Subject: Ready-made 400 mm ball screw axis

Hello,

We supply motion parts to builders of small dispensing, inspection and light milling machines. They keep asking for a complete motorised ball screw module that they can bolt in and wire up. We expect to sell 500 a year. It should be a middle-priced product: sound, with nothing fancy.

It lies level and carries 25 kg over a 400 mm stroke. It must push 280 N at up to 75 mm/s and traverse at 125 mm/s. One full motor step should move the load 0.03 mm or less. If the carriage jams at low speed, the frame must bear the motor's full push without shifting.

Space is tight: at most 720 mm long, 80 mm wide and 135 mm high, not counting what is mounted on the carriage. One person fits it, so keep it under 6 kg.

It sits on a flat table and is bolted down from below at any point along its length, with M5 screws. Loads are fixed with M5 screws, or stand on a 20 x 40 slot 6 profile laid across the travel, with its two slots 20 mm apart.

The cabinets have 48 V two-phase stepper drives, up to 4 A, and 24 V limit inputs that are switched to 0 V. A broken limit wire must stop the axis. The motor needs the standard NEMA 23 face (38.1 mm pilot, four holes on a 47.14 mm square, 8 mm shaft) and must come off without disturbing the screw.

The module works indoors behind guards, in light dust, and must be greased in place.

We assume you have the usual shop of a linear motion firm: turning, grinding, milling, sawing, sheet work and printing, with outside founders, moulders, extruders, platers and catalogue suppliers.

Regards

---

**What the brief asks of the axis**

- The working thrust is 280 N and the payload weighs about 250 N.
- The worst load is a jam, when the motor's whole torque becomes thrust. That depends on my own choice of motor and lead, so I settle those first.

**1. A 5 mm lead, driven directly**

A 200-step motor on a 5 mm lead moves 0.025 mm a step. A 10 mm lead would halve the motor speed, but it gives 0.05 mm and misses the 0.03 mm target.

I choose a 57 x 56 mm stepper at 3 A a phase. Thrust is 2π × 0.9 × torque / 0.005 m:

| Speed | Motor speed | Pull-out torque | Thrust |
|---|---|---|---|
| 25 mm/s | 300 rpm | 1.18 N·m | 1,330 N |
| 75 mm/s | 900 rpm | 0.49 N·m | 550 N |
| 125 mm/s | 1,500 rpm | 0.25 N·m | 280 N |

The rated 280 N needs 0.25 N·m, about half of what the motor has at 75 mm/s. Full speed is for traversing only. I take the 1,330 N at 25 mm/s as the jam load.

The screw is a rolled 16 x 5, grade C7. Its weakest section under thrust is the M12 x 1 thread at the fixed end, where the jam gives 1,330 / 91 mm² = 15 MPa. Strength does not decide its size.

**2. One rail, with the screw above it**

Two rails beside the screw would make a lower axis. But two size 15 blocks are 34 mm wide each, and with only the bare 16 mm screw between them they take 84 mm. The limit is 80 mm. So one size 15 rail lies on the base with the screw over it, 85 mm above the table.

The load face is 105 mm up, only 20 mm above the screw. A 280 N force at that face puts 280 × 0.02 = 5.6 N·m on the block.

**3. The motor stays in line**

Folding the motor beside the screw with a belt shortens the axis, but the 62 mm carriage and the 57 mm motor side by side make 119 mm. Above the carriage the motor would reach 105 + 57 = 162 mm. In line, the length is 56 motor + 50 spacer + 16 adapter + 12 plate + 485 span + 12 plate + 20 sensor tail = 651 mm.

The span holds the fixed support's flange and cover (12.5), the nut housing with flange and screw heads (55), 415.5 of travel between hard stops, and the far support's 2 mm boss.

**4. Thrust goes into one end only**

The motor's own bearings are held by a wave washer, which would give under 1,330 N. An FK12 unit with two preloaded angular contact bearings takes the thrust. A jaw coupling behind it passes torque only.

At the far end an FF12 holds the screw radially, and its bearing slides in a through bore. Over 485 mm and 20 °C, aluminium grows about 0.1 mm more than steel, which would load two fixed ends against each other.

**5. End plates that find the rail and stay shut**

Each 12 mm plate has a socket whose roof rests on the rail's seat, and a fork with one flank against the rail's reference edge. These set the screw's height and side position at both ends without shims.

The thrust acts 75 mm above the two M6 screws that hold each plate. They are class 10.9, tightened to 10 kN each. I relieve the middle 10 mm of the socket floor, so the base bears on a land above and a land below the screws. By itself the joint would start to open at 20,000 × 5.8 / (75 + 5.8) = about 1,430 N. With a flat floor the 5.8 mm falls to about 4 mm, and the joint would open near 1,000 N, below the jam load.

Near standstill even 1,430 N is too little: a screw without losses would turn the motor's 1.26 N·m into 2π × 1.26 / 0.005 = 1,583 N. So a pair of 10 mm braces stands beside the base at each end, 42 mm tall and 3 mm below the riser's path. Two M5 screws hold each brace to its end plate; at 5 kN each, the pair's four stay shut up to 4 × 5,000 × 0.007 = 140 N·m. Two more M5 screws, 90 mm apart, clamp the pair through the base. I tighten these to only 3 kN, to spare the hollow profile. With a friction of 0.15 on both sides of the base they hold 2 × 0.15 × 3,000 × 0.09 = 81 N·m before they slip. The braces are taller than the base and so take their share early. The joint then starts to open at (20,000 × 5.8 + 81,000) / (75 + 5.8) = about 2,440 N. But 1,583 N puts 119 N·m on the plate, and if the braces take more than 81 N·m of it, they slip first.

**6. A carriage that lets the screw choose**

If the nut were forced into a tight bore, any error in height would bend the screw. The nut body has 0.27 mm of room all round in a 28.5 mm bore, and the housing can turn on one dowel in the riser. The housing's and flange's screws are tightened only when both ends of the ball screw are held.

**7. Materials and processes at 500 a year**

- **Base:** stocked 20 x 40 slot 6 extrusion in 6063-T6, sawn to 491 mm. Its slots take nuts for the table screws anywhere between the end plates.
- **Plates, braces, adapter, riser, spacer, nut housing, mounting plate:** milled 6061-T6, anodised. I do not expect 500 a year to repay casting dies. The bores need machining in any case.
- **Why aluminium:** the made parts, without the loose plate, weigh about 2.1 kg (estimate). In steel they would weigh nearly three times that and push the module past 6 kg.
- **Motor bracket in two pieces:** in one piece, the 36 mm register would lie 59 mm deep when bored from the motor's side, in one set-up with the motor's pilot. The split costs one more register, with 0.02 mm of radial play. The coupling's spider takes that up.

**8. Limits, wires and grease**

- Two M8 inductive sensors in the end plates watch the riser's ends, so no cable moves. They are NPN and normally closed, so a broken wire reads as a limit.
- They switch 4.1 to 6.5 mm before the hard stops (estimate). From 125 mm/s the axis needs 0.6 mm for 5 ms of delay and 3.3 mm at 2.4 m/s², 3.9 mm in all. At worst that leaves only 0.2 mm before the hard stop, so the switching points must be measured before release.
- Four motor leads leave through a grommet on the rear cover. The sensor cables leave at each end.
- A 6 mm hole in the far plate lets a grease gun with a slim nozzle reach the block's nipple. The nut's nipple is open to the side.

**Bought parts**

Rail and block, ball screw with machined ends, FK12, FF12, locknut, coupling, motor, sensors and fasteners. Four hammer nuts and eight M5 screws go loose in the box with the mounting plate.

**Order of assembly**

1. Screw the rail to the base and slide on the block.
2. Press the dowel into the loose riser, so the block's balls take no force. Screw the riser to the block, then set the nut housing loosely on it.
3. Press the far bearing on the screw, fit its circlip, and pass the screw through the housing.
4. Fit the FK12 and a sensor to the drive plate. Hold the plate down on the base and against the rail's reference edge, then tighten it. Add the locknut, coupling hub and spider.
5. Fit the far plate in the same way, with the FF12 and the other sensor.
6. Tighten the nut's flange screws, then the housing's four screws from below, beside the base.
7. Set the braces against the end plates and the base. Tighten the screws from the end plates first, then those across the base.
8. Add adapter, spacer and motor. Four M5 x 65 screws hold the motor and spacer.

For service, those four screws release the motor with its coupling half. The adapter, FK12 and screw stay put.

**Check against the brief**

| Target | Verdict |
|---|---|
| 400 mm stroke | Not yet shown: 415.5 mm between hard stops, but the 402 mm between switching points is an estimate. If it measures under 400 mm, the span must grow |
| 25 kg, level | To be tested; offset loads must be checked against the block's moment rating |
| 280 N up to 75 mm/s | Met on the motor's curve: 550 N at pull-out |
| 125 mm/s traverse | To be tested. Load and spinning parts act like 108 kg (estimate), so 2.4 m/s² takes 259 N of 280 N, to which friction must be added when speeding up |
| 0.03 mm a step | Met: 0.025 mm |
| Bears a jam | Not shown: the braced plate joint opens at about 2,440 N by estimate, but the braces may slip sooner. Their share must be worked out, and pins into the base added if it passes 81 N·m. The number of table screws for this push must be worked out too. The motor gives 1,330 N at 25 mm/s and 1,425 N near standstill; a screw without losses would give 1,583 N |
| 720 x 80 x 135 mm | Met: 651 x 75 x 119 mm, with the screws across the base |
| Under 6 kg | Met: 5.3 kg, about 5.5 kg with the loose parts |
| Table and load fixings | Met for the table between the end plates, and for loads that keep to the overhang limits below. The four nuts supplied are enough for the cross profile, not for the table as well; more must go in the box |
| Drive, limit inputs, NEMA 23 face | Met: 3 A a phase, NPN normally closed, standard face |
| Motor off without disturbing the screw | Met |
| Indoor dust, greasing in place | Wipers and seals but no bellows, dust to be tested; greasing met |
| Middle price | Not costed: parts and work must be priced at 500 a year |

**Weak spots still open**

- The hard stops have no buffers. A full-speed run past a sensor that has failed closed can damage the thrust bearings. Buffers, and a longer span to hold them, must be added.
- There is no brake, and the screw is not self-locking. Used upright, the load falls when power is lost. A label must forbid that use.
- There is no encoder, so lost steps go unnoticed until the next homing. Whether that will do must be asked of the buyer.
- The end plates stand 14 mm above the load face. The FK12's cover also reaches 1 mm above that face, so a flat load screwed straight to the carriage must not overhang it towards the motor, and must overhang it by less than 17 mm towards the far end, if the whole travel is used. I have yet to ask the buyer whether the usual loads fit. The mounting plate's top clears the end plates by 1 mm.

design.py (build123d, millimetres) builds the pieces and their assembly, and ends with product, the parts list, where each made piece names the folder of its shop programs. Part 1 of 2:

FILE: design.py
"""Open-frame ball screw linear module: 400 mm stroke, 16 x 5 screw, size 15 rail, NEMA 23 stepper."""
from math import atan, cos, degrees, radians, sin, tan

from build123d import *


# ---- Layout: x runs along the rail from the drive plate's inner face
SPAN, STROKE = 485, 400
PAYLOAD = 25
SPEED, RATED_THRUST, PEAK_THRUST = 125, 280, 1330  # mm/s, N, N
AXIS_Z = 85
CARRIAGE_X = 208
EDGE = 0.5  # edge break and lead-in
DRILL_POINT = 140
M4, M5, M6 = 4, 5, 6
PITCH = {2.5: 0.45, 3: 0.5, 4: 0.7, 5: 0.8, 6: 1.0}
FINE_PITCH = 1.0  # M8 x 1 and M12 x 1
CLEAR = {2.5: 2.7, 3: 3.2, 4: 4.5, 5: 5.5, 6: 6.6}
COUNTERBORE = {4: (8, 5.2), 5: (10, 6), 6: (11, 5)}  # diameter, depth
CAP_HEAD = {3: (5.5, 2.5), 4: (7, 3), 5: (8.5, 4), 6: (10, 5)}  # diameter, key
BUTTON_HEAD = {4: (7.6, 2.2, 2.5)}  # diameter, height, key
HEX_NUT = {5: (8, 4.7), 8: (13, 4)}  # ISO 4032 and ISO 4035: across flats, height
WASHER_BORE, WASHER_D, WASHER_T, WASHER_SLIT = 4.1, 7, 1.2, 0.5  # DIN 7980 for M4, under the FF12's screws

# ---- Base: 20 x 40 profile, slot 6
BASE_W, BASE_H, BASE_R = 40, 20, 2
SLOT_PITCH, SLOT_W, SLOT_LIP, SLOT_ROOM, SLOT_SIDE, SLOT_DEPTH, SLOT_FLOOR, SLOT_R = 20, 6.2, 1.5, 11, 3.3, 5.5, 6.6, 0.4
CORE_D, CORE_THREAD = 5, 19
CORE_RELIEF = 4  # drilled clear ahead of the thread, so that the plate screws stretch over 8 mm
VOID_W, VOID_H, VOID_R = 9, 6, 2  # leaves a thick wall for the rail screws
SOCKET_DEPTH, SOCKET_W = 3, BASE_W + 1  # in each end plate; its roof rests on the rail's seat and sets the screw's height
RELIEF_H, RELIEF_DEPTH, RELIEF_R = 10, 0.2, 3.5  # the base's end bears on a land above and a land below its screws
BASE_L = SPAN + 2 * SOCKET_DEPTH
CORES = [(-SLOT_PITCH / 2, 0), (SLOT_PITCH / 2, 0)]

# ---- Guide: HGR15 rail, HGH15CA block; heights from the rail's foot
RAIL_L, RAIL_W, RAIL_H, RAIL_PITCH, RAIL_END = 490, 15, 15, 60, 35
RAIL_X = (SPAN - RAIL_L) / 2
FORK_ROOM = 0.3  # all on the rail's +y side: the fork's other flank bears on the rail's reference edge and sets the screw over the rail
FORK_W, FORK_H = RAIL_W + FORK_ROOM, RAIL_H + 0.5  # in each end plate, over the rail's end
DRIVE_FORK_X, FAR_FORK_X = -FORK_ROOM / 2, FORK_ROOM / 2  # the fork's middle in each plate; the two plates face each other
RAIL_CBORE_D, RAIL_CBORE_DEPTH = 7.5, 5.3
RAIL_HOLES = [(RAIL_X + x, 0) for x in range(RAIL_END, RAIL_L, RAIL_PITCH)]
RAIL_FLANK = [(7, 0), (RAIL_W / 2, 0.5), (RAIL_W / 2, 4), (5.5, 6), (5.5, 8.4), (RAIL_W / 2, 10.4), (RAIL_W / 2, 12.8), (5.3, RAIL_H)]
BLOCK_W, BLOCK_TOP, BLOCK_UNDER, BLOCK_STEEL_L, BLOCK_PATTERN, BLOCK_THREAD = 34, 28, 4.3, 39.4, 26, 5
CAP_L, CAP_W, CAP_TOP, SEAL_T, BLOCK_BEVEL = 9, 33.4, 25.5, 2, 0.6
BLOCK_L = BLOCK_STEEL_L + 2 * (CAP_L + SEAL_T)
BLOCK_GAP, SEAL_GAP = 0.4, 0.05
GUIDE_BALL, GUIDE_TRACK, GUIDE_BALLS = 2.78, 2.9, 33
ROW_Y, ROW_Z, TURN_R = 7.3, (8.6, 14.6), 2.8
KEEPER_W, KEEPER_T, WIRE_D, WIRES = 12, 1.2, 0.8, [(-6.4, 7), (6.4, 7)]  # hold the balls in
SEAL_SCREWS, SEAL_SCREW_D, SEAL_SCREW_L, SEAL_HEAD_D = [(-11, 11.6), (11, 11.6)], 2.5, 15, 5
GREASE_Z, GREASE_D, GREASE_DEPTH, PLUG_HEAD_D = 20, 4, 10, 6
NIPPLE_H = 5.3

# ---- End plates, adapter and spacer: x across and y up from the screw's axis
PLATE_W, PLATE_T, PLATE_R = 68, 12, 3
HEIGHT = AXIS_Z + PLATE_W / 2
FOOT_GAP = 0.2  # the base alone bears on the host's table
PLATE_H = HEIGHT - FOOT_GAP
PLATE_MIDDLE = (PLATE_W - PLATE_H) / 2
BASE_DROP, SENSOR_DROP = AXIS_Z - BASE_H / 2, 31
BASE_SCREWS = [(x, -BASE_DROP) for x, _ in CORES]
BRACE_L, BRACE_T, BRACE_FOOT, BRACE_TOP, BRACE_HEEL = 120, 10, 9, 33, 20  # heights from the middle of the base; the riser passes 3 mm above
BRACE_UP, BRACE_CROSS = (1, 23), (20, 110)  # the end plate's screws up the brace's end, and those across the base along it
BRACE_Y = (BASE_W + BRACE_T) / 2
BRACE_SCREWS = [(side * BRACE_Y, up - BASE_DROP) for side in (1, -1) for up in BRACE_UP]
CROSS_X = [x for at in BRACE_CROSS for x in (at, SPAN - at)]  # clear of the rail's and the end plates' screws
GREASE_DROP, GREASE_HOLE_D = AXIS_Z - BASE_H - GREASE_Z, 6
ADAPTER_T, ADAPTER_SCREW_R = 16, 30
ADAPTER_SCREWS = [(ADAPTER_SCREW_R, 0), (0, ADAPTER_SCREW_R), (-ADAPTER_SCREW_R, 0)]
NOTCH_W = 9  # passes the drive-end sensor
SPANNER_W, SPANNER_DROP, SPANNER_DEPTH, SPANNER_R = 30, 22, 5, 5  # room for that sensor's nut and a thin spanner
REGISTER_D, REGISTER_DEPTH = 46, 9  # takes the spacer's spigot
SPACER_L, SPACER_R = 50, 1.5
SPACER_SPIGOT, SPIGOT_PLAY = 2, 0.04
KEY_HOLE_D = 6  # reaches the coupling's set screws

# ---- Screw supports: FK12 at the motor's end, FF12 at the far end
FIXED_SPIGOT_D, FIXED_SPIGOT_L, FIXED_FLANGE_D, FIXED_FLANGE_T, FIXED_FLATS, FIXED_PCD = 36, 17, 54, 10, 44, 44  # FK12
FAR_SPIGOT_D, FAR_SPIGOT_L, FAR_FLANGE_D, FAR_FLANGE_T, FAR_FLATS, FAR_PCD = 34, 8, 52, 7, 42, 42  # FF12
FAR_BOSS = 2  # by which its spigot stands out of the plate
FAR_RECESS_W, FAR_RECESS_R, FAR_RECESS_DEPTH = FAR_FLATS + 3, 8, PLATE_T + FAR_BOSS - FAR_SPIGOT_L  # takes its flange
SUPPORT_CBORE_D, SUPPORT_CBORE_DEPTH = 8, 4
RETAINER_D, RETAINER_FLATS, RETAINER_T, NOSE_L = 42, 35, 2.5, 6  # the FK12's cover, whose nose clamps the outer rings
RETAINER_SCREW_R, RETAINER_SCREW_D, RETAINER_SCREW_L, RETAINER_HEAD_D, RETAINER_SUNK = 17, 3, 8, 5.6, 0.3
LIP_D, LIP_T, LIP_SQUEEZE = 22, 4, 0.3  # a shaft seal at each end of the FK12 presses on its collar
FIXED_BORE, FIXED_OD, BEARING_W = 12, 28, 8  # 7001
FAR_BORE, FAR_OD = 10, 26  # 6000
RING_SHARE, BALL_SHARE, SHIELD_T, RING_GAP, RACE_PLAY, RING_EDGE = 0.3, 0.58, 0.6, 0.1, 0.01, 0.3  # a bearing's inner proportions
COLLAR_D, COLLAR_BORE, COLLAR_L, COLLAR_EDGE = 16.5, 12.05, 6, 0.3
LOCKNUT_AF, LOCKNUT_D, LOCKNUT_T = 19, 24, 8  # RN12
CLIP_GROOVE_D, CLIP_GROOVE_W, CLIP_T, CLIP_D, CLIP_EYE_D, CLIP_EYES = 9.6, 1.1, 1, 13, 1.4, [(-2, 5.8), (2, 5.8)]  # DIN 471

# ---- Ball screw: SFU1605-4
SCREW_D, LEAD = 16, 5
BALL_D, BALL_CIRCLE, TRACK_D = 3.175, 16.6, 3.3  # 1/8 inch balls
NECK_D, NECK_L, FAR_JOURNAL_D, FAR_JOURNAL_L = 13, 2, 10.005, 11  # k5 journal
LOCK_THREAD_L, STUB_D, STUB_L, FLAT_DEPTH, FLAT_L = 12, 8, 19, 0.5, 12
NUT_D, NUT_L, NUT_FLANGE_D, NUT_FLANGE_T, NUT_FLATS, NUT_PCD = 28, 50, 48, 10, 40, 38
WIPER_BORE, WIPER_D, WIPER_SUNK = 16.6, 23, 0.5
NUT_BORE, WIPER_T = 17.2, 4
WIPER_SCREW, WIPER_DIMPLE = 3, 0.8  # M3 x 3
CIRCUITS, FIRST_CIRCUIT, CIRCUIT_TURNS, LOADED_BALLS, BALL_STEP = 4, 12.5, 1.25, 15, 22.2
RETURN_R, RETURN_ANGLE, RETURN_Z = 9.7, 8.6, 0.7  # the two balls that cross the screw's land
DEFLECTOR_L, DEFLECTOR_W, DEFLECTOR_SLANT, DEFLECTOR_IN = 13, 7, -32, 10
PORT_ANGLE, PORT_D, PORT_SEAT, PORT_DEPTH, NUT_NIPPLE_H = 22.5, 6, 23.5, 5, 9

# ---- Carriage: x and y from the block's centre
HOUSING_W, HOUSING_H, HOUSING_L, HOUSING_BEVEL = 62, 40, 40, 3.5
LOAD_PATTERN = (26, 46)
SEAT_PATTERN = (26, 49)  # its M4 screws rise past the base's sides
NUT_SEAT_D = NUT_D + 0.5  # the nut finds its place on the screw before its flange is tightened
M5_THREAD, M5_DRILL, M4_THREAD, M4_DRILL = 13, 15, 13, 16  # blind holes in the nut housing
RISER_L, RISER_W, RISER_LIP, RISER_R, CHANNEL_W = 48, 60, 2, 1, 34.1
STEP_X, STEP_W, STEP_DEPTH, STEP_R = HOUSING_L / 2 - 1, 40, 1, 8.5  # clears the nut's flange
RISER_Z = BASE_H + BLOCK_TOP
RISER_T = AXIS_Z - HOUSING_H / 2 - RISER_Z
RISER_SHIFT = (RISER_L - HOUSING_L) / 2
DOWEL_D, DOWEL_L, DOWEL_TIGHT, DOWEL_SLIP, DOWEL_DRILL, DOWEL_HOLE = 4, 10, 3.98, 4.1, 3.8, 8  # one, on which the housing squares itself to the nut

# ---- Motor: NEMA 23; z from its mounting face
MOTOR_W, MOTOR_L, MOTOR_PATTERN, MOTOR_HOLE_D, PILOT_D, PILOT_H, MOTOR_SHAFT_L = 57, 56, 47.14, 5.2, 38.1, 1.6, 21
MOTOR_FLANGE_T, MOTOR_R, FRONT_L, STACK_L = 5, 4, 11, 33
REAR_L = MOTOR_L - FRONT_L - STACK_L
RECESS, RECESS_R, RECESS_BEVEL, REAR_HOLE_D, SEAM = 9.5, 4.5, 1.5, 10, 0.4
ROTOR_D, ROTOR_TEETH, ROTOR_HALF_L, AIR_GAP, TOOTH_GAP, TOOTH_DEPTH, MAGNET_D, MAGNET_T = 32, 50, 14.5, 0.1, 1.1, 0.8, 28, 2
SLEEVE_D, SLEEVE_L = 11, 4  # between the rotor and its bearings
YOKE_D, SHOE_D, POLES, POLE_TEETH, POLE_W, POLE_SLIT = 47, 36, 8, 5, 6, 3.4
COIL_R, COIL_H, COIL_T = 18.2, 4, 3.5
TIE_R, TIE_D, TIE_L, TIE_SUNK, TIE_THREAD = 26, 3, 48, 3.2, 9
MOTOR_BEARING_D, MOTOR_BEARING_W, BEARING_BOSS_D, FRONT_HOLE_D = 22, 7, 26, 14  # 608
FRONT_WALL, REAR_WALL, WAVE_T, WAVE_BORE = 1, 1.5, 0.5, 16
GROMMET_W, GROMMET_L, GROMMET_PROUD = 12, 8, 1.5
LEAD_D, LEAD_PITCH = 1.5, 2
BOARD_W, BOARD_FROM, BOARD_TO, BOARD_T = 16, 14, 21, 1

# ---- Jaw coupling 20 x 30
COUPLING_D, COUPLING_L, HUB_L, JAW_L, JAW_ANGLE, SPIDER_CORE_D, SPIDER_BORE = 20, 30, 10, 9, 45, 11.5, 8.6
HUB_BORE, SET_SCREW_L = 8.02, 5

# ---- Limit sensors: M8 x 1
SENSOR_D, SENSOR_L, SENSOR_CAP_D, SENSOR_CAP_L, SENSOR_TAIL_D, SENSOR_TAIL_L, SENSOR_CABLE_D = 8, 40, 7, 4, 4, 4, 2.6
SENSOR_GAP = 0.8  # set by thread and nut, with the carriage on its hard stop

# ---- Mounting kit
MOUNT_L, MOUNT_W, MOUNT_T, MOUNT_R, MOUNT_RECESS_L, MOUNT_RECESS_DEPTH, MOUNT_END_PITCH = 110, 40, 17, 3, 66, 2, 86
MOUNT_AT = (47, -112)
HAMMER_L, HAMMER_W, HAMMER_T, HAMMER_NECK = 10, 5.8, 3, 1.2  # M5 hammer nut for slot 6
HAMMER_BEVEL = 2  # clears the slot's sloping sides
KIT_Y, KIT_PITCH, KIT_NUT_X, KIT_SHORT_X, KIT_LONG_X = -91, 18.5, 144, 179, 220


def grid(dx, dy):
    return [(-dx / 2, -dy / 2), (dx / 2, -dy / 2), (dx / 2, dy / 2), (-dx / 2, dy / 2)]


def polar(radius, *angles):
    return [(radius * cos(radians(a)), radius * sin(radians(a))) for a in angles]


# ---- Hole patterns and stations along the screw
FIXED_HOLES = polar(FIXED_PCD / 2, 45, 135, 225, 315)
FAR_HOLES = polar(FAR_PCD / 2, 45, 135, 225, 315)
RETAINER_HOLES = polar(RETAINER_SCREW_R, 0, 90, 180, 270)
NUT_HOLES = polar(NUT_PCD / 2, -45, 0, 45, 135, 180, 225)
TIE_HOLES = polar(TIE_R, 45, 135, 225, 315)
MOTOR_HOLES = grid(MOTOR_PATTERN, MOTOR_PATTERN)
BLOCK_HOLES = grid(BLOCK_PATTERN, BLOCK_PATTERN)
LOAD_HOLES = grid(*LOAD_PATTERN)
SEAT_HOLES = grid(*SEAT_PATTERN)
MOUNT_HOLES = grid(*LOAD_PATTERN[::-1])
MOUNT_END_HOLES = grid(MOUNT_END_PITCH, SLOT_PITCH)
FIXED_SIZE, FAR_SIZE = (FIXED_BORE, FIXED_OD, BEARING_W), (FAR_BORE, FAR_OD, BEARING_W)
MOTOR_BEARING_SIZE = (STUB_D, MOTOR_BEARING_D, MOTOR_BEARING_W)
LEAD_Y = [(k - 1.5) * LEAD_PITCH for k in range(4)]

ADAPTER_X = -PLATE_T - ADAPTER_T
MOTOR_X = ADAPTER_X - SPACER_L
STACK_X = MOTOR_X - FRONT_L - STACK_L / 2
REAR_X = MOTOR_X - MOTOR_L
GROMMET_X = REAR_X + REAR_L - GROMMET_L / 2
MOTOR_BEARINGS_X = (MOTOR_X - FRONT_WALL - MOTOR_BEARING_W, REAR_X + REAR_WALL + WAVE_T)
RETAINER_X = FIXED_FLANGE_T + RETAINER_T
FIXED_X = FIXED_FLANGE_T - NOSE_L - 2 * BEARING_W
LIPS_X = (FIXED_FLANGE_T - LIP_T, -FIXED_SPIGOT_L)
FIXED_BEARINGS_X = (FIXED_X + BEARING_W, FIXED_X)
SHOULDER_X = FIXED_X + 2 * BEARING_W + COLLAR_L
LOCKNUT_X = FIXED_X - COLLAR_L
LOCK_THREAD_X = LOCKNUT_X + FINE_PITCH
STUB_X = LOCK_THREAD_X - LOCK_THREAD_L
COUPLING_X = (STUB_X - STUB_L + MOTOR_X + MOTOR_SHAFT_L) / 2
SET_SCREWS_X = [COUPLING_X + side * (COUPLING_L - HUB_L) / 2 for side in (1, -1)]
FAR_BEARING_X = SPAN + NECK_L
FAR_FLANGE_X = SPAN + PLATE_T - FAR_RECESS_DEPTH
FAR_WASHER_X = FAR_FLANGE_X + FAR_FLANGE_T - SUPPORT_CBORE_DEPTH
NUT_X = CARRIAGE_X - HOUSING_L / 2
WIPERS_Z = (WIPER_SUNK + WIPER_T / 2, NUT_L - WIPER_SUNK - WIPER_T / 2)
SENSOR_Z = AXIS_Z - SENSOR_DROP
TRAVEL = (RETAINER_X - NUT_X, SPAN - FAR_BOSS - (NUT_X + NUT_L + M5))  # the nut housing meets one support, the nut's M5 heads the other
SENSORS_X = (NUT_X + TRAVEL[0] - SENSOR_GAP, NUT_X + RISER_L + TRAVEL[1] + SENSOR_GAP)

UP = (Align.CENTER, Align.CENTER, Align.MIN)
DOWN = (Align.CENTER, Align.CENTER, Align.MAX)


# ---- Shared features
def rims(part, diameter, *heights):
    """The circular edges of that diameter about the z axis, at those heights."""
    return [e for e in part.edges().filter_by(GeomType.CIRCLE)
            if abs(2 * e.radius - diameter) < 1e-3 and any((e.arc_center - Vector(0, 0, z)).length < 1e-3 for z in heights)]


def outlines(part):
    """The outer edges of the lowest and the highest face."""
    faces = part.faces().sort_by(Axis.Z)
    return faces[0].outer_wire().edges() + faces[-1].outer_wire().edges()


def point_length(d):
    return d / 2 / tan(radians(DRILL_POINT / 2))


def blind_hole(d, depth, drill_d, drill_depth):
    """A tapped or reamed hole below z = 0, over its deeper drilled hole."""
    with BuildPart() as hole:
        with BuildSketch(Plane.XZ):
            Polygon((0, 0), (0, -drill_depth - point_length(drill_d)), (drill_d / 2, -drill_depth), (drill_d / 2, -depth), (d / 2, -depth), (d / 2, 0), align=None)
        revolve(axis=Axis.Z)
    return hole.part


def counterbored(size):
    """The sizes of a cap screw's sunk hole."""
    return dict(radius=CLEAR[size] / 2, counter_bore_radius=COUNTERBORE[size][0] / 2, counter_bore_depth=COUNTERBORE[size][1])


def make_ring(bore, outside, width):
    with BuildPart() as ring:
        Cylinder(outside / 2, width, align=UP)
        Hole(bore / 2)
    return ring.part


# ---- Made pieces
def base_section():
    flank = [(SLOT_W / 2, 1), (SLOT_W / 2, -SLOT_LIP), (SLOT_ROOM / 2, -SLOT_LIP), (SLOT_ROOM / 2, -SLOT_SIDE), (SLOT_FLOOR / 2, -SLOT_DEPTH)]
    mouths = [Location((x, side * BASE_H / 2), 90 - 90 * side) for x, _ in CORES for side in (1, -1)]
    mouths += [Location((side * BASE_W / 2, 0), -90 * side) for side in (1, -1)]
    with BuildSketch() as section:
        Rectangle(BASE_W, BASE_H)
        with Locations(*mouths):
            Polygon(*[(-x, y) for x, y in flank], *flank[::-1], align=None, mode=Mode.SUBTRACT)
        corners = section.vertices().sort_by_distance((0, 0, 0))
        fillet(corners[:-4], SLOT_R)
        fillet(section.vertices().sort_by_distance((0, 0, 0))[-4:], BASE_R)
        RectangleRounded(VOID_W, VOID_H, VOID_R, mode=Mode.SUBTRACT)
        with Locations(*CORES):
            Circle(CORE_D / 2, mode=Mode.SUBTRACT)
    return section.sketch


def make_base():
    """Along x through the middle of its section; x = 0 on the drive plate's inner face."""
    section = Plane.YZ.offset(-SOCKET_DEPTH) * base_section()
    with BuildPart() as base:
        extrude(section, amount=BASE_L, dir=(1, 0, 0))
        with BuildSketch(Plane.YZ.offset(-SOCKET_DEPTH), Plane.YZ.offset(SPAN + SOCKET_DEPTH - CORE_THREAD)):
            with Locations(*CORES):
                Circle(M6 / 2)  # M6 for the end plates
        extrude(amount=CORE_THREAD, mode=Mode.SUBTRACT)
        with BuildSketch(Plane.YZ.offset(-SOCKET_DEPTH), Plane.YZ.offset(SPAN + SOCKET_DEPTH - CORE_RELIEF)):
            with Locations(*CORES):
                Circle(CLEAR[M6] / 2)
        extrude(amount=CORE_RELIEF, mode=Mode.SUBTRACT)
        with Locations(*RAIL_HOLES):
            Cylinder(M4 / 2, BASE_H / 2, align=UP, mode=Mode.SUBTRACT)  # M4 for the HGR15 rail
        with Locations(*[(x, 0) for x in CROSS_X]):
            Cylinder(CLEAR[M5] / 2, BASE_W, rotation=(90, 0, 0), mode=Mode.SUBTRACT)  # for the screws that clamp the braces
    return base.part


def end_plate(spigot_d, flange_holes, fork_x):
    """What both end plates share; z = 0 is the inner face."""
    with BuildPart() as plate:
        with BuildSketch():
            with Locations((0, PLATE_MIDDLE)):
                RectangleRounded(PLATE_W, PLATE_H, PLATE_R)
        extrude(amount=PLATE_T)
        Hole(spigot_d / 2)  # H7
        with BuildSketch():
            with Locations((0, -AXIS_Z)):
                RectangleRounded(SOCKET_W, 2 * BASE_H, BASE_R)
            with Locations((fork_x, -AXIS_Z)):
                RectangleRounded(FORK_W, 2 * (BASE_H + FORK_H), BASE_R)  # HGR15 rail
        extrude(amount=SOCKET_DEPTH, mode=Mode.SUBTRACT)
        chamfer(outlines(plate) + rims(plate, spigot_d, 0, PLATE_T), EDGE)
        with BuildSketch(Plane.XY.offset(SOCKET_DEPTH)):
            with Locations((0, -BASE_DROP)):
                RectangleRounded(SOCKET_W, RELIEF_H, RELIEF_R)
        extrude(amount=RELIEF_DEPTH, mode=Mode.SUBTRACT)
        with Locations(Plane.XY.offset(PLATE_T)):
            with Locations(*BASE_SCREWS):
                CounterBoreHole(**counterbored(M6))
            with Locations(*BRACE_SCREWS):
                CounterBoreHole(**counterbored(M5))
            with Locations(*flange_holes):
                Hole(M4 / 2)
            with Locations((0, -SENSOR_DROP)):
                Hole(SENSOR_D / 2)  # M8 x 1
    return plate.part


def make_far_plate():
    """The FF12 support is sunk in its outer face."""
    blank = end_plate(FAR_SPIGOT_D, FAR_HOLES, FAR_FORK_X)
    with BuildPart() as plate:
        add(blank)
        with BuildSketch(Plane.XY.offset(PLATE_T)):
            RectangleRounded(FAR_RECESS_W, FAR_RECESS_W, FAR_RECESS_R)
        extrude(amount=-FAR_RECESS_DEPTH, mode=Mode.SUBTRACT)
        chamfer(plate.faces().sort_by(Axis.Z)[-1].inner_wires().sort_by(SortBy.LENGTH)[-1].edges() + rims(plate, FAR_SPIGOT_D, PLATE_T - FAR_RECESS_DEPTH), EDGE)
        with Locations((0, -GREASE_DROP)):
            Hole(GREASE_HOLE_D / 2)  # a grease gun reaches the block's nipple through it
    return plate.part


def make_drive_plate():
    """The FK12 support is bolted to its inner face."""
    blank = end_plate(FIXED_SPIGOT_D, FIXED_HOLES, DRIVE_FORK_X)
    with BuildPart() as plate:
        add(blank)
        with Locations(*ADAPTER_SCREWS):
            Hole(CLEAR[M4] / 2)
    return plate.part


def make_brace():
    """Stands beside the base; x = 0 lies on the end plate, y = 0 is the middle of the base's height and z = 0 that of the brace's thickness."""
    tapped = blind_hole(M5, M5_THREAD, M5 - PITCH[M5], M5_DRILL)
    with BuildPart() as brace:
        with BuildSketch():
            Polygon((0, -BRACE_FOOT), (BRACE_L, -BRACE_FOOT), (BRACE_L, BRACE_FOOT), (BRACE_HEEL, BRACE_TOP), (0, BRACE_TOP), align=None)
        extrude(amount=BRACE_T / 2, both=True)
        chamfer(outlines(brace), EDGE)
        with Locations(*[(x, 0) for x in BRACE_CROSS]):
            Hole(CLEAR[M5] / 2)
        with Locations(*[Location((0, up, 0), (0, -90, 0)) for up in BRACE_UP]):
            add(tapped, mode=Mode.SUBTRACT)
    return brace.part


def make_adapter():
    """Pilots on the FK12's spigot and carries the spacer; z = 0 lies on the drive plate."""
    with BuildPart() as adapter:
        with BuildSketch():
            RectangleRounded(PLATE_W, PLATE_W, PLATE_R)
        extrude(amount=ADAPTER_T)
        with Locations((0, 0, ADAPTER_T)):
            CounterBoreHole(FIXED_SPIGOT_D / 2, REGISTER_D / 2, REGISTER_DEPTH)  # both H7
        chamfer(outlines(adapter) + rims(adapter, FIXED_SPIGOT_D, 0) + rims(adapter, REGISTER_D, ADAPTER_T), EDGE)
        with BuildSketch():
            SlotCenterPoint((0, -PLATE_W / 2), (0, -SENSOR_DROP), NOTCH_W)
        extrude(amount=ADAPTER_T, mode=Mode.SUBTRACT)
        with BuildSketch():
            with Locations((0, -SPANNER_DROP)):
                RectangleRounded(SPANNER_W, PLATE_W / 2, SPANNER_R, align=(Align.CENTER, Align.MAX))
        extrude(amount=SPANNER_DEPTH, mode=Mode.SUBTRACT)
        with Locations(*ADAPTER_SCREWS):
            Hole(M4 / 2)
        with Locations(*MOTOR_HOLES):
            Hole(M5 / 2)  # M5 on the NEMA 23 square
    return adapter.part


def make_spacer():
    """Houses the coupling; z = 0 is the NEMA 23 motor face."""
    with BuildPart() as spacer:
        with BuildSketch():
            RectangleRounded(MOTOR_W, MOTOR_W, SPACER_R)
        extrude(amount=SPACER_L)
        chamfer(outlines(spacer), EDGE)
        Cylinder((REGISTER_D - SPIGOT_PLAY) / 2, SPACER_L + SPACER_SPIGOT, align=UP)
        Hole(PILOT_D / 2)  # H7
        chamfer(rims(spacer, PILOT_D, 0, SPACER_L + SPACER_SPIGOT) + rims(spacer, REGISTER_D - SPIGOT_PLAY, SPACER_L + SPACER_SPIGOT), EDGE)
        with Locations(*MOTOR_HOLES):
            Hole(CLEAR[M5] / 2)
        with BuildSketch(Plane.YZ):
            with Locations(*[(0, x - MOTOR_X) for x in SET_SCREWS_X]):
                Circle(KEY_HOLE_D / 2)
        extrude(amount=MOTOR_W / 2, mode=Mode.SUBTRACT)
    return spacer.part


def make_riser():
    """z = 0 lies on the HGH15CA block, whose sides the channel straddles."""
    dowel_hole = blind_hole(DOWEL_TIGHT, DOWEL_L / 2, DOWEL_DRILL, DOWEL_HOLE)
    with BuildPart() as riser:
        with BuildSketch(Plane.XY.offset(-RISER_LIP)):
            with Locations((RISER_SHIFT, 0)):
                RectangleRounded(RISER_L, RISER_W, RISER_R)
        extrude(amount=RISER_T + RISER_LIP)
        chamfer(outlines(riser), EDGE)
        with BuildSketch(Plane.YZ):
            flank = [(CHANNEL_W / 2 + EDGE, -RISER_LIP), (CHANNEL_W / 2, EDGE - RISER_LIP), (CHANNEL_W / 2, 0)]
            Polygon(*flank, *[(-y, z) for y, z in flank[::-1]], align=None)
        extrude(amount=RISER_L, both=True, mode=Mode.SUBTRACT)
        with BuildSketch(Plane.XY.offset(RISER_T)):
            with Locations((STEP_X, 0)):
                RectangleRounded(RISER_L, STEP_W, STEP_R, align=(Align.MIN, Align.CENTER))
        extrude(amount=-STEP_DEPTH, mode=Mode.SUBTRACT)
        with Locations(Plane.XY.offset(RISER_T)):
            add(dowel_hole, mode=Mode.SUBTRACT)
            with Locations(*BLOCK_HOLES):
                CounterBoreHole(**counterbored(M4))
        with Locations(Location((0, 0, -RISER_LIP), (180, 0, 0))):
            with Locations(*SEAT_HOLES):
                CounterBoreHole(**counterbored(M4))
    return riser.part


def make_nut_housing():
    """Along the screw; the SFU1605 flange bolts to the face at z = HOUSING_L, and +y is the load face."""
    tapped = blind_hole(M5, M5_THREAD, M5 - PITCH[M5], M5_DRILL)
    seat_hole = blind_hole(M4, M4_THREAD, M4 - PITCH[M4], M4_DRILL)
    top, bottom = (Plane((0, side * HOUSING_H / 2, HOUSING_L / 2), x_dir=(0, 0, 1), z_dir=(0, side, 0)) for side in (1, -1))
    with BuildPart() as housing:
        with BuildSketch() as section:
            Rectangle(HOUSING_W, HOUSING_H)
            chamfer(section.vertices().group_by(Axis.Y)[-1], HOUSING_BEVEL)
            chamfer(section.vertices().group_by(Axis.Y)[0], 2 * EDGE)
        extrude(amount=HOUSING_L)
        Hole(NUT_SEAT_D / 2)
        chamfer(outlines(housing) + rims(housing, NUT_SEAT_D, 0, HOUSING_L), EDGE)
        with Locations(*[(x, y, HOUSING_L) for x, y in NUT_HOLES]):
            add(tapped, mode=Mode.SUBTRACT)
        with Locations(top):
            with Locations(*LOAD_HOLES):
                add(tapped, mode=Mode.SUBTRACT)
        with Locations(bottom):
            Cylinder(DOWEL_SLIP / 2, HOUSING_H / 2, align=DOWN, mode=Mode.SUBTRACT)
            with Locations(*SEAT_HOLES):
                add(seat_hole, mode=Mode.SUBTRACT)
    return housing.part


def make_mounting_plate():
    """Straddles the load face; its end holes have a slot 6 profile's pitch, and the hammer nuts drop into its slots."""
    with BuildPart() as plate:
        with BuildSketch():
            RectangleRounded(MOUNT_L, MOUNT_W, MOUNT_R)
        extrude(amount=MOUNT_T)
        chamfer(outlines(plate), EDGE)
        Box(MOUNT_RECESS_L, MOUNT_W, MOUNT_RECESS_DEPTH, align=UP, mode=Mode.SUBTRACT)
        with Locations(*[(x, y, MOUNT_T) for x, y in MOUNT_HOLES]):
            CounterBoreHole(**counterbored(M5))
        with Locations(Rot(180, 0, 0)):
            with Locations(*MOUNT_END_HOLES):
                CounterBoreHole(**counterbored(M5))
    return plate.part


# ---- Bought: ball screw
def track_turn():
    """One right-hand turn of the ball track, from +x at z = 0."""
    with BuildPart() as turn:
        with BuildLine():
            Helix(LEAD, LEAD, BALL_CIRCLE / 2)
        with BuildSketch(Plane.XZ):
            with Locations((BALL_CIRCLE / 2, 0)):
                Circle(TRACK_D / 2)
        sweep(is_frenet=True)
    return turn.part


def make_screw_shaft():
    """z is the module's x."""
    turn = track_turn()
    tip, end = STUB_X - STUB_L, FAR_BEARING_X + FAR_JOURNAL_L
    with BuildPart() as shaft:
        with Locations((0, 0, SHOULDER_X)):
            Cylinder(SCREW_D / 2, SPAN - SHOULDER_X, align=UP, rotation=(0, 0, 90))
        with Locations(*[(0, 0, NUT_X % LEAD + z) for z in range(-LEAD, SPAN, LEAD)]):
            add(turn, mode=Mode.SUBTRACT)
        for d, start, stop in ((STUB_D, tip, STUB_X), (FIXED_BORE, STUB_X, SHOULDER_X), (NECK_D, SPAN, FAR_BEARING_X), (FAR_JOURNAL_D, FAR_BEARING_X, end)):
            with Locations((0, 0, start)):
                Cylinder(d / 2, stop - start, align=UP)
        chamfer(rims(shaft, STUB_D, tip) + rims(shaft, FIXED_BORE, STUB_X) + rims(shaft, FAR_JOURNAL_D, end), EDGE)
        with BuildSketch(Plane.XY.offset(FAR_BEARING_X + BEARING_W)):
            Circle(FAR_BORE)
            Circle(CLIP_GROOVE_D / 2, mode=Mode.SUBTRACT)
        extrude(amount=CLIP_GROOVE_W, mode=Mode.SUBTRACT)
        with Locations((STUB_D - FLAT_DEPTH, 0, tip)):
            Box(STUB_D, STUB_D, FLAT_L, align=UP, mode=Mode.SUBTRACT)
    return shaft.part


def circuit_places():
    """Where each ball circuit's deflector lies in the nut."""
    return [Location((0, 0, FIRST_CIRCUIT + k * CIRCUIT_TURNS * LEAD), k * CIRCUIT_TURNS * 360) for k in range(CIRCUITS)]


def grease_port():
    return Rot(0, 0, PORT_ANGLE) * Location((PORT_SEAT, 0, NUT_L - NUT_FLANGE_T / 2), (0, 90, 0))


def wiper_seats(*heights):
    """Where the tips of the wipers' set screws bear, facing outward."""
    return [Location((0, side * (WIPER_D / 2 - WIPER_DIMPLE), z), (-90 * side, 0, 0)) for z in heights for side in (1, -1)]


def make_wiper():
    with BuildPart() as wiper:
        Cylinder(WIPER_D / 2, WIPER_T)
        Hole(WIPER_BORE / 2)
        with Locations(*wiper_seats(0)):
            Cylinder(WIPER_SCREW / 2, WIPER_SCREW, align=UP, mode=Mode.SUBTRACT)
    return wiper.part


def make_ball_nut():
    """z = 0 is the end of its body; the flange is at the top."""
    turn = track_turn()
    recess = WIPER_T + WIPER_SUNK
    with BuildPart() as nut:
        Cylinder((NUT_D - SPIGOT_PLAY) / 2, NUT_L, align=UP, rotation=(0, 0, 45))
        chamfer(rims(nut, NUT_D - SPIGOT_PLAY, 0), EDGE)
        with BuildSketch(Plane.XY.offset(NUT_L)):
            Circle(NUT_FLANGE_D / 2)
            Rectangle(NUT_FLANGE_D, NUT_FLATS, mode=Mode.INTERSECT)
            with Locations(*NUT_HOLES):
                Circle(CLEAR[M5] / 2, mode=Mode.SUBTRACT)
        extrude(amount=-NUT_FLANGE_T)
        Cylinder(NUT_BORE / 2, NUT_L, align=UP, rotation=(0, 0, 45), mode=Mode.SUBTRACT)
        with Locations((0, 0, 0), (0, 0, NUT_L - recess)):
            Cylinder(WIPER_D / 2, recess, align=UP, mode=Mode.SUBTRACT)
        with Locations(*[(0, 0, z) for z in range(0, NUT_L, LEAD)]):
            add(turn, mode=Mode.SUBTRACT)
        with BuildSketch(*[Plane(place * Plane.YZ.location) for place in circuit_places()]):
            SlotOverall(DEFLECTOR_L, DEFLECTOR_W, rotation=DEFLECTOR_SLANT)
        extrude(amount=NUT_D / 2 + 1, mode=Mode.SUBTRACT)
        with Locations(*wiper_seats(*WIPERS_Z)):
            Cylinder(WIPER_SCREW / 2, NUT_FLATS / 2, align=UP, mode=Mode.SUBTRACT)
        with Locations(grease_port()):
            Cylinder(PORT_D / 2, PORT_DEPTH + 1, align=DOWN, mode=Mode.SUBTRACT)
            Cylinder(PORT_D * 0.75, PORT_DEPTH, align=UP, mode=Mode.SUBTRACT)
    return nut.part


def make_nut_balls():
    """One closed circuit: nearly a turn of loaded balls, and two on their way back over the land at +x."""
    angles = [180 + (k - (LOADED_BALLS - 1) / 2) * BALL_STEP for k in range(LOADED_BALLS)]
    loaded = [(*polar(BALL_CIRCLE / 2, a)[0], LEAD * (a - 180) / 360) for a in angles]
    returning = [(*polar(RETURN_R, side * RETURN_ANGLE)[0], -side * RETURN_Z) for side in (1, -1)]
    with BuildPart() as balls:
        with Locations(*loaded, *returning):
            Sphere(BALL_D / 2)
    return balls.part


def make_deflector():
    with BuildPart() as deflector:
        with BuildSketch(Plane.YZ):
            SlotOverall(DEFLECTOR_L, DEFLECTOR_W, rotation=DEFLECTOR_SLANT)
        extrude(amount=NUT_D / 2)
        Cylinder(NUT_D / 2 - 0.2, NUT_L, rotation=(0, 0, 180), mode=Mode.INTERSECT)
        Cylinder(DEFLECTOR_IN, NUT_L, rotation=(0, 0, 180), mode=Mode.SUBTRACT)
        with BuildSketch(Plane.YZ):
            SlotOverall(DEFLECTOR_L - 2, TRACK_D + 0.3, rotation=DEFLECTOR_SLANT)
        extrude(amount=RETURN_R + TRACK_D / 2, mode=Mode.SUBTRACT)
    return deflector.part


def make_nipple(d, shank, height):
    """A straight grease nipple; its hexagon stands on z = 0."""
    with BuildPart() as nipple:
        with BuildSketch():
            RegularPolygon((d + 1) / 2, 6, major_radius=False)
        extrude(amount=height * 0.35)
        with BuildSketch(Plane.XZ):
            Polygon((0, -shank), (d / 2, -shank), (d / 2, 0), (d * 0.35, height * 0.6), (d / 2, height * 0.8), (d * 0.3, height), (0, height), align=None)
        revolve(axis=Axis.Z)
        Hole(d / 8)
    return nipple.part


# ---- Bought: screw supports
def support_housing(spigot_d, spigot_l, flange_d, flange_t, flats, holes, bore):
    """z = 0 is the flange's seat; the spigot points down."""
    with BuildPart() as housing:
        Cylinder(flange_d / 2, flange_t, align=UP)
        chamfer(outlines(housing), EDGE)
        Box(flats, flats, flange_t, align=UP, mode=Mode.INTERSECT)
        Cylinder((spigot_d - SPIGOT_PLAY) / 2, spigot_l, align=DOWN)
        Hole(bore / 2)
        chamfer(rims(housing, spigot_d - SPIGOT_PLAY, -spigot_l) + rims(housing, bore, -spigot_l), EDGE)
        with Locations(*[(x, y, flange_t) for x, y in holes]):
            CounterBoreHole(CLEAR[M4] / 2, SUPPORT_CBORE_D / 2, SUPPORT_CBORE_DEPTH)
    return housing.part


def make_fixed_housing():
    blank = support_housing(FIXED_SPIGOT_D, FIXED_SPIGOT_L, FIXED_FLANGE_D, FIXED_FLANGE_T, FIXED_FLATS, FIXED_HOLES, LIP_D)
    with BuildPart() as housing:
        add(blank)
        with Locations((0, 0, FIXED_FLANGE_T)):
            Hole(FIXED_OD / 2, FIXED_FLANGE_T - FIXED_X)
            with Locations(*RETAINER_HOLES):
                Hole(RETAINER_SCREW_D / 2, RETAINER_SCREW_L)
    return housing.part


def make_far_housing():
    """Its bore runs through, so the bearing is free to slide as the screw warms."""
    return support_housing(FAR_SPIGOT_D, FAR_SPIGOT_L, FAR_FLANGE_D, FAR_FLANGE_T, FAR_FLATS, FAR_HOLES, FAR_OD)


def make_retainer():
    """z = 0 lies on the housing's flange; its flats leave the mounting screws free."""
    with BuildPart() as retainer:
        Cylinder(RETAINER_D / 2, RETAINER_T, align=UP)
        Box(RETAINER_FLATS, RETAINER_FLATS, RETAINER_T, align=UP, rotation=(0, 0, 45), mode=Mode.INTERSECT)
        Cylinder((FIXED_OD - SPIGOT_PLAY) / 2, NOSE_L, align=DOWN)
        Hole(LIP_D / 2)
        with Locations(*[(x, y, RETAINER_T) for x, y in RETAINER_HOLES]):
            CounterSinkHole(CLEAR[RETAINER_SCREW_D] / 2, RETAINER_HEAD_D / 2 + RETAINER_SUNK, RETAINER_T, counter_sink_angle=90)
    return retainer.part


def make_support_seal():
    lip, heel = COLLAR_D / 2 - LIP_SQUEEZE, COLLAR_D / 2 + LIP_SQUEEZE  # the lip is drawn free and without its spring
    with BuildPart() as seal:
        with BuildSketch(Plane.XZ):
            Polygon((heel, 0), (LIP_D / 2, 0), (LIP_D / 2, LIP_T), (heel, LIP_T), (lip, 0.6 * LIP_T), (lip, 0.4 * LIP_T), align=None)
        revolve(axis=Axis.Z)
    return seal.part


def make_collar():
    with BuildPart() as collar:
        Cylinder(COLLAR_D / 2, COLLAR_L, align=UP)
        Hole(COLLAR_BORE / 2)
        chamfer(collar.edges().filter_by(GeomType.CIRCLE), COLLAR_EDGE)
    return collar.part


# ---- Bought: rail and block, along x
def rail_section(gap=0):
    with BuildSketch() as section:
        Polygon(*RAIL_FLANK, *[(-y, z) for y, z in RAIL_FLANK[::-1]], align=None)
        if gap:
            offset(amount=gap, kind=Kind.INTERSECTION)
    return section.sketch


def ball_rows(y):
    return [(side * y, z) for side in (1, -1) for z in ROW_Z]


def block_section(width, top, gap, screw_d):
    opening = rail_section(gap)
    with BuildSketch() as section:
        with Locations((0, (top + BLOCK_UNDER) / 2)):
            Rectangle(width, top - BLOCK_UNDER)
        chamfer(section.vertices(), BLOCK_BEVEL)
        add(opening, mode=Mode.SUBTRACT)
        with Locations(*SEAL_SCREWS):
            Circle(screw_d / 2, mode=Mode.SUBTRACT)
    return section.sketch


def make_rail():
    section = rail_section()
    with BuildPart() as rail:
        with BuildSketch(Plane.YZ.offset(RAIL_X)):
            add(section)
            with Locations(*ball_rows(ROW_Y)):
                Circle(GUIDE_TRACK / 2, mode=Mode.SUBTRACT)
        extrude(amount=RAIL_L)
        with Locations(*[(x, y, RAIL_H) for x, y in RAIL_HOLES]):
            CounterBoreHole(CLEAR[M4] / 2, RAIL_CBORE_D / 2, RAIL_CBORE_DEPTH)
    return rail.part


def make_block():
    section = block_section(BLOCK_W, BLOCK_TOP, BLOCK_GAP, SEAL_SCREW_D)
    with BuildPart() as block:
        with BuildSketch(Plane.YZ):
            add(section)
            with Locations(*ball_rows(ROW_Y), *ball_rows(ROW_Y + 2 * TURN_R)):
                Circle(GUIDE_TRACK / 2, mode=Mode.SUBTRACT)
            with Locations(*WIRES):
                Circle(WIRE_D / 2, mode=Mode.SUBTRACT)
            with Locations((0, RAIL_H + BLOCK_GAP)):
                Rectangle(KEEPER_W, 2 * KEEPER_T, mode=Mode.SUBTRACT)
        extrude(amount=BLOCK_STEEL_L / 2, both=True)
        with Locations(*[(x, y, BLOCK_TOP) for x, y in BLOCK_HOLES]):
            Hole(M4 / 2, BLOCK_THREAD)
    return block.part


def make_block_keeper():
    with BuildPart() as keeper:
        Box(BLOCK_STEEL_L, KEEPER_W, KEEPER_T, align=UP)
    return keeper.part


def make_block_wire():
    with BuildPart() as wire:
        Cylinder(WIRE_D / 2, BLOCK_STEEL_L, rotation=(0, 90, 0))
    return wire.part


def make_block_cap():
    """Turns the four ball rows round; x = 0 lies on the block."""
    section = block_section(CAP_W, CAP_TOP, BLOCK_GAP, CLEAR[SEAL_SCREW_D])
    with BuildPart() as cap:
        extrude(Plane.YZ * section, amount=CAP_L, dir=(1, 0, 0))
        with BuildSketch(*[Plane((0, y, z)) for y, z in ball_rows(ROW_Y + TURN_R)]):
            Circle(TURN_R + GUIDE_TRACK / 2)
            Circle(TURN_R - GUIDE_TRACK / 2, mode=Mode.SUBTRACT)
        extrude(amount=GUIDE_TRACK / 2, both=True, mode=Mode.SUBTRACT)
        with Locations(Location((CAP_L, 0, GREASE_Z), (0, 90, 0))):
            Hole(GREASE_D / 2)
    return cap.part


def make_block_seal():
    section = block_section(CAP_W, CAP_TOP, SEAL_GAP, CLEAR[SEAL_SCREW_D])
    with BuildPart() as seal:
        extrude(Plane.YZ * section, amount=SEAL_T, dir=(1, 0, 0))
        with Locations(Plane.YZ.offset(SEAL_T)):
            with Locations(*SEAL_SCREWS):
                CounterSinkHole(SEAL_SCREW_D / 2, SEAL_HEAD_D / 2, counter_sink_angle=90)
            with Locations((0, GREASE_Z)):
                CounterSinkHole(CLEAR[GREASE_D] / 2, PLUG_HEAD_D / 2, counter_sink_angle=90)
    return seal.part


def make_block_balls():
    """One closed circuit, about its own middle."""
    track = SlotCenterToCenter(BLOCK_STEEL_L, 2 * TURN_R).wire()
    with BuildPart() as balls:
        with Locations(*[track @ (k / GUIDE_BALLS) for k in range(GUIDE_BALLS)]):
            Sphere(GUIDE_BALL / 2)
    return balls.part


def make_sunk_screw(d, length, head_d):
    with BuildPart() as screw:
        Cylinder(d / 2, length, align=DOWN)
        Cone(d / 2, head_d / 2, (head_d - d) / 2, align=DOWN)
        with PolarLocations(0, 2, angular_range=180):
            Box(d, d / 4, d / 3, align=DOWN, mode=Mode.SUBTRACT)
    return screw.part


# ---- Bought: stepper motor
def motor_section():
    with BuildSketch() as section:
        Rectangle(MOTOR_W, MOTOR_W)
        with Locations(*grid(MOTOR_W, MOTOR_W)):
            RectangleRounded(2 * RECESS, 2 * RECESS, RECESS_R, mode=Mode.SUBTRACT)
        chamfer(section.vertices().sort_by_distance((0, 0, 0))[-8:], RECESS_BEVEL)
    return section.sketch


def make_motor_front():
    section = motor_section()
    with BuildPart() as cover:
        extrude(section, amount=FRONT_L, dir=(0, 0, -1))
        with BuildSketch():
            RectangleRounded(MOTOR_W, MOTOR_W, MOTOR_R)
        extrude(amount=-MOTOR_FLANGE_T)
        chamfer(outlines(cover), SEAM)
        Cylinder((PILOT_D - SPIGOT_PLAY) / 2, PILOT_H, align=UP)
        chamfer(rims(cover, PILOT_D - SPIGOT_PLAY, PILOT_H), SEAM)
        with BuildSketch(Plane.XY.offset(-FRONT_L)):
            Circle(YOKE_D / 2)
            Circle(BEARING_BOSS_D / 2, mode=Mode.SUBTRACT)
        extrude(amount=FRONT_L - MOTOR_FLANGE_T, mode=Mode.SUBTRACT)
        with Locations(Location((0, 0, -FRONT_L), (180, 0, 0))):
            CounterBoreHole(FRONT_HOLE_D / 2, MOTOR_BEARING_D / 2, FRONT_L - FRONT_WALL)
        with Locations(*MOTOR_HOLES):
            Hole(MOTOR_HOLE_D / 2)
        with Locations(*TIE_HOLES):
            CounterBoreHole(CLEAR[TIE_D] / 2, TIE_D, TIE_SUNK)
    return cover.part


def make_motor_stator():
    """The lamination stack, about its middle."""
    section = motor_section()
    tooth = 360 / ROTOR_TEETH
    with BuildPart() as stator:
        with BuildSketch():
            add(section)
            Circle(YOKE_D / 2, mode=Mode.SUBTRACT)
            Circle(SHOE_D / 2)
            with PolarLocations((YOKE_D + SHOE_D) / 4, POLES):
                Rectangle((YOKE_D - SHOE_D) / 2 + 1, POLE_W)
            Circle(ROTOR_D / 2 + AIR_GAP, mode=Mode.SUBTRACT)
            with PolarLocations(SHOE_D / 2, POLES, 180 / POLES):
                Rectangle(POLE_W, POLE_SLIT, mode=Mode.SUBTRACT)
            with PolarLocations(0, POLES):
                with PolarLocations(ROTOR_D / 2, POLE_TEETH - 1, -tooth * (POLE_TEETH - 2) / 2, tooth * (POLE_TEETH - 1)):
                    Rectangle(2 * TOOTH_DEPTH, TOOTH_GAP, mode=Mode.SUBTRACT)
            with Locations(*TIE_HOLES):
                Circle(CLEAR[TIE_D] / 2, mode=Mode.SUBTRACT)
        extrude(amount=STACK_L / 2, both=True)
    return stator.part


def make_motor_winding():
    """A coil round each pole."""
    with BuildPart() as winding:
        with BuildSketch(*[Plane.YZ.rotated((0, 0, k * 360 / POLES)).offset(COIL_R) for k in range(POLES)]):
            RectangleRounded(POLE_W + 2 * COIL_T, STACK_L + 2 * COIL_T, COIL_T)
            Rectangle(POLE_W, STACK_L, mode=Mode.SUBTRACT)
        extrude(amount=COIL_H)
    return winding.part


def make_motor_rear():
    """z = 0 is the motor's rear face."""
    section = motor_section()
    with BuildPart() as cover:
        extrude(section, amount=REAR_L, dir=(0, 0, 1))
        chamfer(outlines(cover), SEAM)
        with BuildSketch(Plane.XY.offset(REAR_L)):
            Circle(YOKE_D / 2)
            Rectangle(GROMMET_W, MOTOR_W, align=(Align.CENTER, Align.MIN))
            Circle(BEARING_BOSS_D / 2, mode=Mode.SUBTRACT)
        extrude(amount=-GROMMET_L, mode=Mode.SUBTRACT)
        with Locations((0, 0, REAR_L)):
            CounterBoreHole(REAR_HOLE_D / 2, MOTOR_BEARING_D / 2, REAR_L - REAR_WALL)
            with Locations(*TIE_HOLES):
                Hole(TIE_D / 2, TIE_THREAD)
    return cover.part


def make_motor_shaft():
    tail = REAR_WALL + WAVE_T - MOTOR_L
    with BuildPart() as shaft:
        with Locations((0, 0, tail)):
            Cylinder(STUB_D / 2, MOTOR_SHAFT_L - tail, align=UP)
        chamfer(outlines(shaft), EDGE)
        with Locations((STUB_D - FLAT_DEPTH, 0, MOTOR_SHAFT_L)):
            Box(STUB_D, STUB_D, FLAT_L, align=DOWN, mode=Mode.SUBTRACT)
    return shaft.part


def make_motor_rotor():
    """Two toothed halves, half a tooth apart, either side of the magnet."""
    with BuildPart() as rotor:
        with BuildSketch(Plane.XY.offset(MAGNET_T / 2), Plane.XY.rotated((0, 0, 180 / ROTOR_TEETH)).offset(-MAGNET_T / 2 - ROTOR_HALF_L)):
            Circle(ROTOR_D / 2)
            with PolarLocations(ROTOR_D / 2, ROTOR_TEETH):
                Rectangle(2 * TOOTH_DEPTH, TOOTH_GAP, mode=Mode.SUBTRACT)
        extrude(amount=ROTOR_HALF_L)
        Hole(STUB_D / 2)
    return rotor.part


def make_motor_board():
    """Joins the coils' ends to the four leads."""
    with BuildPart() as board:
        with Locations((0, (BOARD_FROM + BOARD_TO) / 2)):
            Box(BOARD_W, BOARD_TO - BOARD_FROM, BOARD_T)
    return board.part


def make_motor_grommet():
    with BuildPart() as grommet:
        Box(GROMMET_L, GROMMET_W, (MOTOR_W - YOKE_D) / 2 + GROMMET_PROUD, align=UP)
        fillet(grommet.edges().group_by(Axis.Z)[-1], 1)
        with Locations(*[(0, y) for y in LEAD_Y]):
            Hole(LEAD_D / 2 + 0.05)
    return grommet.part


# ---- Bought: ball bearings
def make_inner_ring(bore, outside, width):
    section = (outside - bore) / 2
    with BuildPart() as ring:
        with BuildSketch(Plane.XZ):
            with Locations((bore / 2, 0)):
                Rectangle(RING_SHARE * section, width, align=Align.MIN)
            with Locations(((bore + outside) / 4, width / 2)):
                Circle(BALL_SHARE * section / 2 + RACE_PLAY, mode=Mode.SUBTRACT)
        revolve(axis=Axis.Z)
        chamfer(rims(ring, bore, 0, width), RING_EDGE)
    return ring.part


def make_outer_ring(bore, outside, width):
    """With both seals and the row of balls."""
    section = (outside - bore) / 2
    land = bore / 2 + RING_SHARE * section + RING_GAP
    with BuildPart() as ring:
        with BuildSketch(Plane.XZ):
            with Locations((land, 0)):
                Rectangle(outside / 2 - land, width, align=Align.MIN)
            with Locations(((bore + outside) / 4, width / 2)):
                Rectangle((1 - 2 * RING_SHARE) * section, width - 2 * SHIELD_T, mode=Mode.SUBTRACT)
                Circle(BALL_SHARE * section / 2)  # the ring that the balls sweep
        revolve(axis=Axis.Z)
        chamfer(rims(ring, outside, 0, width), RING_EDGE)
    return ring.part


# ---- Bought: coupling, sensors, locknut and fasteners
def jaw_section(count):
    with BuildSketch() as section:
        with PolarLocations(0, count):
            Polygon((0, 0), *polar(COUPLING_D, -JAW_ANGLE / 2, JAW_ANGLE / 2), align=None)
        Circle(SPIDER_CORE_D / 2, mode=Mode.SUBTRACT)
    return section.sketch


def make_coupling_hub():
    """z = 0 is its outer end."""
    jaws = jaw_section(2)
    with BuildPart() as hub:
        Cylinder(COUPLING_D / 2, HUB_L, align=UP)
        Hole(HUB_BORE / 2)
        chamfer(rims(hub, COUPLING_D, 0) + rims(hub, HUB_BORE, 0), EDGE)
        with BuildSketch(Plane.XY.offset(HUB_L)):
            add(jaws)
            Circle(COUPLING_D / 2, mode=Mode.INTERSECT)
        extrude(amount=JAW_L)
        chamfer(hub.edges().group_by(Axis.Z)[-1].filter_by(GeomType.LINE), EDGE)
        with Locations(Location((0, 0, HUB_L / 2), (0, 90, 0)), Location((0, 0, HUB_L / 2), (-90, 0, 0))):
            Cylinder(M4 / 2, COUPLING_D, align=UP, mode=Mode.SUBTRACT)
    return hub.part


def make_coupling_spider():
    jaws = jaw_section(4)
    with BuildPart() as spider:
        with BuildSketch():
            Circle(COUPLING_D / 2)
            add(jaws, mode=Mode.SUBTRACT)
        extrude(amount=COUPLING_L / 2 - HUB_L, both=True)
        Hole(SPIDER_BORE / 2)
    return spider.part


def make_sensor():
    """The threaded barrel and its cable sleeve; z = 0 is the sensing face."""
    with BuildPart() as sensor:
        with Locations((0, 0, SENSOR_CAP_L)):
            Cylinder(SENSOR_D / 2, SENSOR_L - SENSOR_CAP_L - SENSOR_TAIL_L, align=UP)
        chamfer(outlines(sensor), EDGE)
        with Locations((0, 0, SENSOR_L)):
            Cylinder(SENSOR_TAIL_D / 2, SENSOR_TAIL_L, align=DOWN)
    return sensor.part


def make_sensor_cap():
    with BuildPart() as cap:
        Cylinder(SENSOR_CAP_D / 2, SENSOR_CAP_L, align=UP)
        fillet(rims(cap, SENSOR_CAP_D, 0), EDGE)
    return cap.part

def make_locknut():
    """Square, with a set screw in the corner on +y."""
    with BuildPart() as nut:
        Cylinder(LOCKNUT_D / 2, LOCKNUT_T, align=UP)
        chamfer(outlines(nut), EDGE)
        Box(LOCKNUT_AF, LOCKNUT_AF, LOCKNUT_T, align=UP, rotation=(0, 0, 45), mode=Mode.INTERSECT)
        Hole(FIXED_BORE / 2)
        with Locations(Location((0, 0, LOCKNUT_T / 2), (-90, 0, 0))):
            Cylinder(M4 / 2, LOCKNUT_D, align=UP, mode=Mode.SUBTRACT)
    return nut.part


def make_circlip():
    with BuildPart() as clip:
        with BuildSketch():
            Circle(CLIP_D / 2)
            with Locations(*CLIP_EYES):
                Circle(CLIP_EYE_D)
                Circle(CLIP_EYE_D / 2, mode=Mode.SUBTRACT)
            Circle(CLIP_GROOVE_D / 2, mode=Mode.SUBTRACT)
            Rectangle(CLIP_T, CLIP_D, align=(Align.CENTER, Align.MIN), mode=Mode.SUBTRACT)
        extrude(amount=CLIP_T)
    return clip.part


def make_cap_screw(d, length):
    """ISO 4762."""
    head_d, key = CAP_HEAD[d]
    with BuildPart() as screw:
        Cylinder(d / 2, length, align=DOWN)
        Cylinder(head_d / 2, d, align=UP)
        chamfer(outlines(screw), d / 10)
        with BuildSketch(Plane.XY.offset(d)):
            RegularPolygon(key / 2, 6, major_radius=False)
        extrude(amount=-0.55 * d, mode=Mode.SUBTRACT)
    return screw.part


def make_button_screw(d, length):
    """ISO 7380."""
    head_d, head_h, key = BUTTON_HEAD[d]
    with BuildPart() as screw:
        with BuildSketch(Plane.XZ):
            with BuildLine():
                rim, crown = (head_d / 2, 0.15 * head_h), (0.4 * d, head_h)
                Polyline(crown, (0, head_h), (0, -length), (0.4 * d, -length), (d / 2, d / 10 - length), (d / 2, 0), (head_d / 2, 0), rim)
                RadiusArc(crown, rim, 0.6 * head_d)
            make_face()
        revolve(axis=Axis.Z)
        with BuildSketch(Plane.XY.offset(head_h)):
            RegularPolygon(key / 2, 6, major_radius=False)
        extrude(amount=-0.6 * head_h, mode=Mode.SUBTRACT)
    return screw.part


def make_set_screw(d, length):
    """ISO 4026."""
    with BuildPart() as screw:
        Cylinder(d / 2, length, align=DOWN)
        chamfer(rims(screw, d, -length), EDGE)
        with BuildSketch():
            RegularPolygon(d / 4, 6, major_radius=False)
        extrude(amount=-0.4 * d, mode=Mode.SUBTRACT)
    return screw.part


def make_hex_nut(d):
    across, height = HEX_NUT[d]
    with BuildPart() as nut:
        Cylinder(across * 0.58, height, align=UP)
        chamfer(outlines(nut), across * 0.07)
        with BuildSketch():
            RegularPolygon(across / 2, 6, major_radius=False)
        extrude(amount=height, mode=Mode.INTERSECT)
        Hole(d / 2)
    return nut.part


def make_hammer_nut():
    """Drops in through a slot's mouth; its screw turns it a quarter, until the neck's square corners stop it."""
    with BuildPart() as nut:
        for length, height in ((HAMMER_L, HAMMER_T), (HAMMER_W, HAMMER_T + HAMMER_NECK)):
            with BuildSketch() as outline:
                Rectangle(length, HAMMER_W)
                fillet([v for v in outline.vertices() if v.X * v.Y < 0], HAMMER_W / 2)
            extrude(amount=height)
        with BuildSketch(Plane.XZ) as side:
            Rectangle(HAMMER_L, HAMMER_T + HAMMER_NECK, align=(Align.CENTER, Align.MIN))
            chamfer(side.vertices().group_by(Axis.Y)[0], HAMMER_BEVEL)
        extrude(amount=HAMMER_W, both=True, mode=Mode.INTERSECT)
        Hole(M5 / 2)
    return nut.part


def make_spring_washer():
    """DIN 7980, pressed flat by its screw."""
    with BuildPart() as washer:
        Cylinder(WASHER_D / 2, WASHER_T, align=UP)
        Hole(WASHER_BORE / 2)
        Box(WASHER_SLIT, WASHER_D, WASHER_T, align=(Align.CENTER, Align.MIN, Align.MIN), mode=Mode.SUBTRACT)
    return washer.part


def make_dowel():
    """ISO 2338."""
    with BuildPart() as dowel:
        Cylinder(DOWEL_D / 2, DOWEL_L, align=UP)
        chamfer(outlines(dowel), DOWEL_D / 10)
    return dowel.part


# ---- Places
def along(x, y=0, up=0):
    """On the screw's axis, or beside it, with the piece's z pointing away from the motor and its y up."""
    return Plane((x, y, AXIS_Z + up), x_dir=(0, 1, 0), z_dir=(1, 0, 0)).location


def against(x, y=0, up=0):
    """Likewise, with the piece's z pointing to the motor's end."""
    return Plane((x, y, AXIS_Z + up), x_dir=(0, -1, 0), z_dir=(-1, 0, 0)).location


def lying(x, y, length):
    """An M5 cap screw that lies on the rim of its head and on its tip."""
    head_r = CAP_HEAD[M5][0] / 2
    lean = atan((head_r - M5 / 2) / (length - EDGE))
    return Location((x, y, head_r * cos(lean)), (0, 90 - degrees(lean), 0))


def copies(name, last, first=1):
    return [f"{name}-{k}" for k in range(first, last + 1)]


if __name__ == "__main__":
    m4x10, m4x16, m4x25 = (make_cap_screw(M4, length) for length in (10, 16, 25))
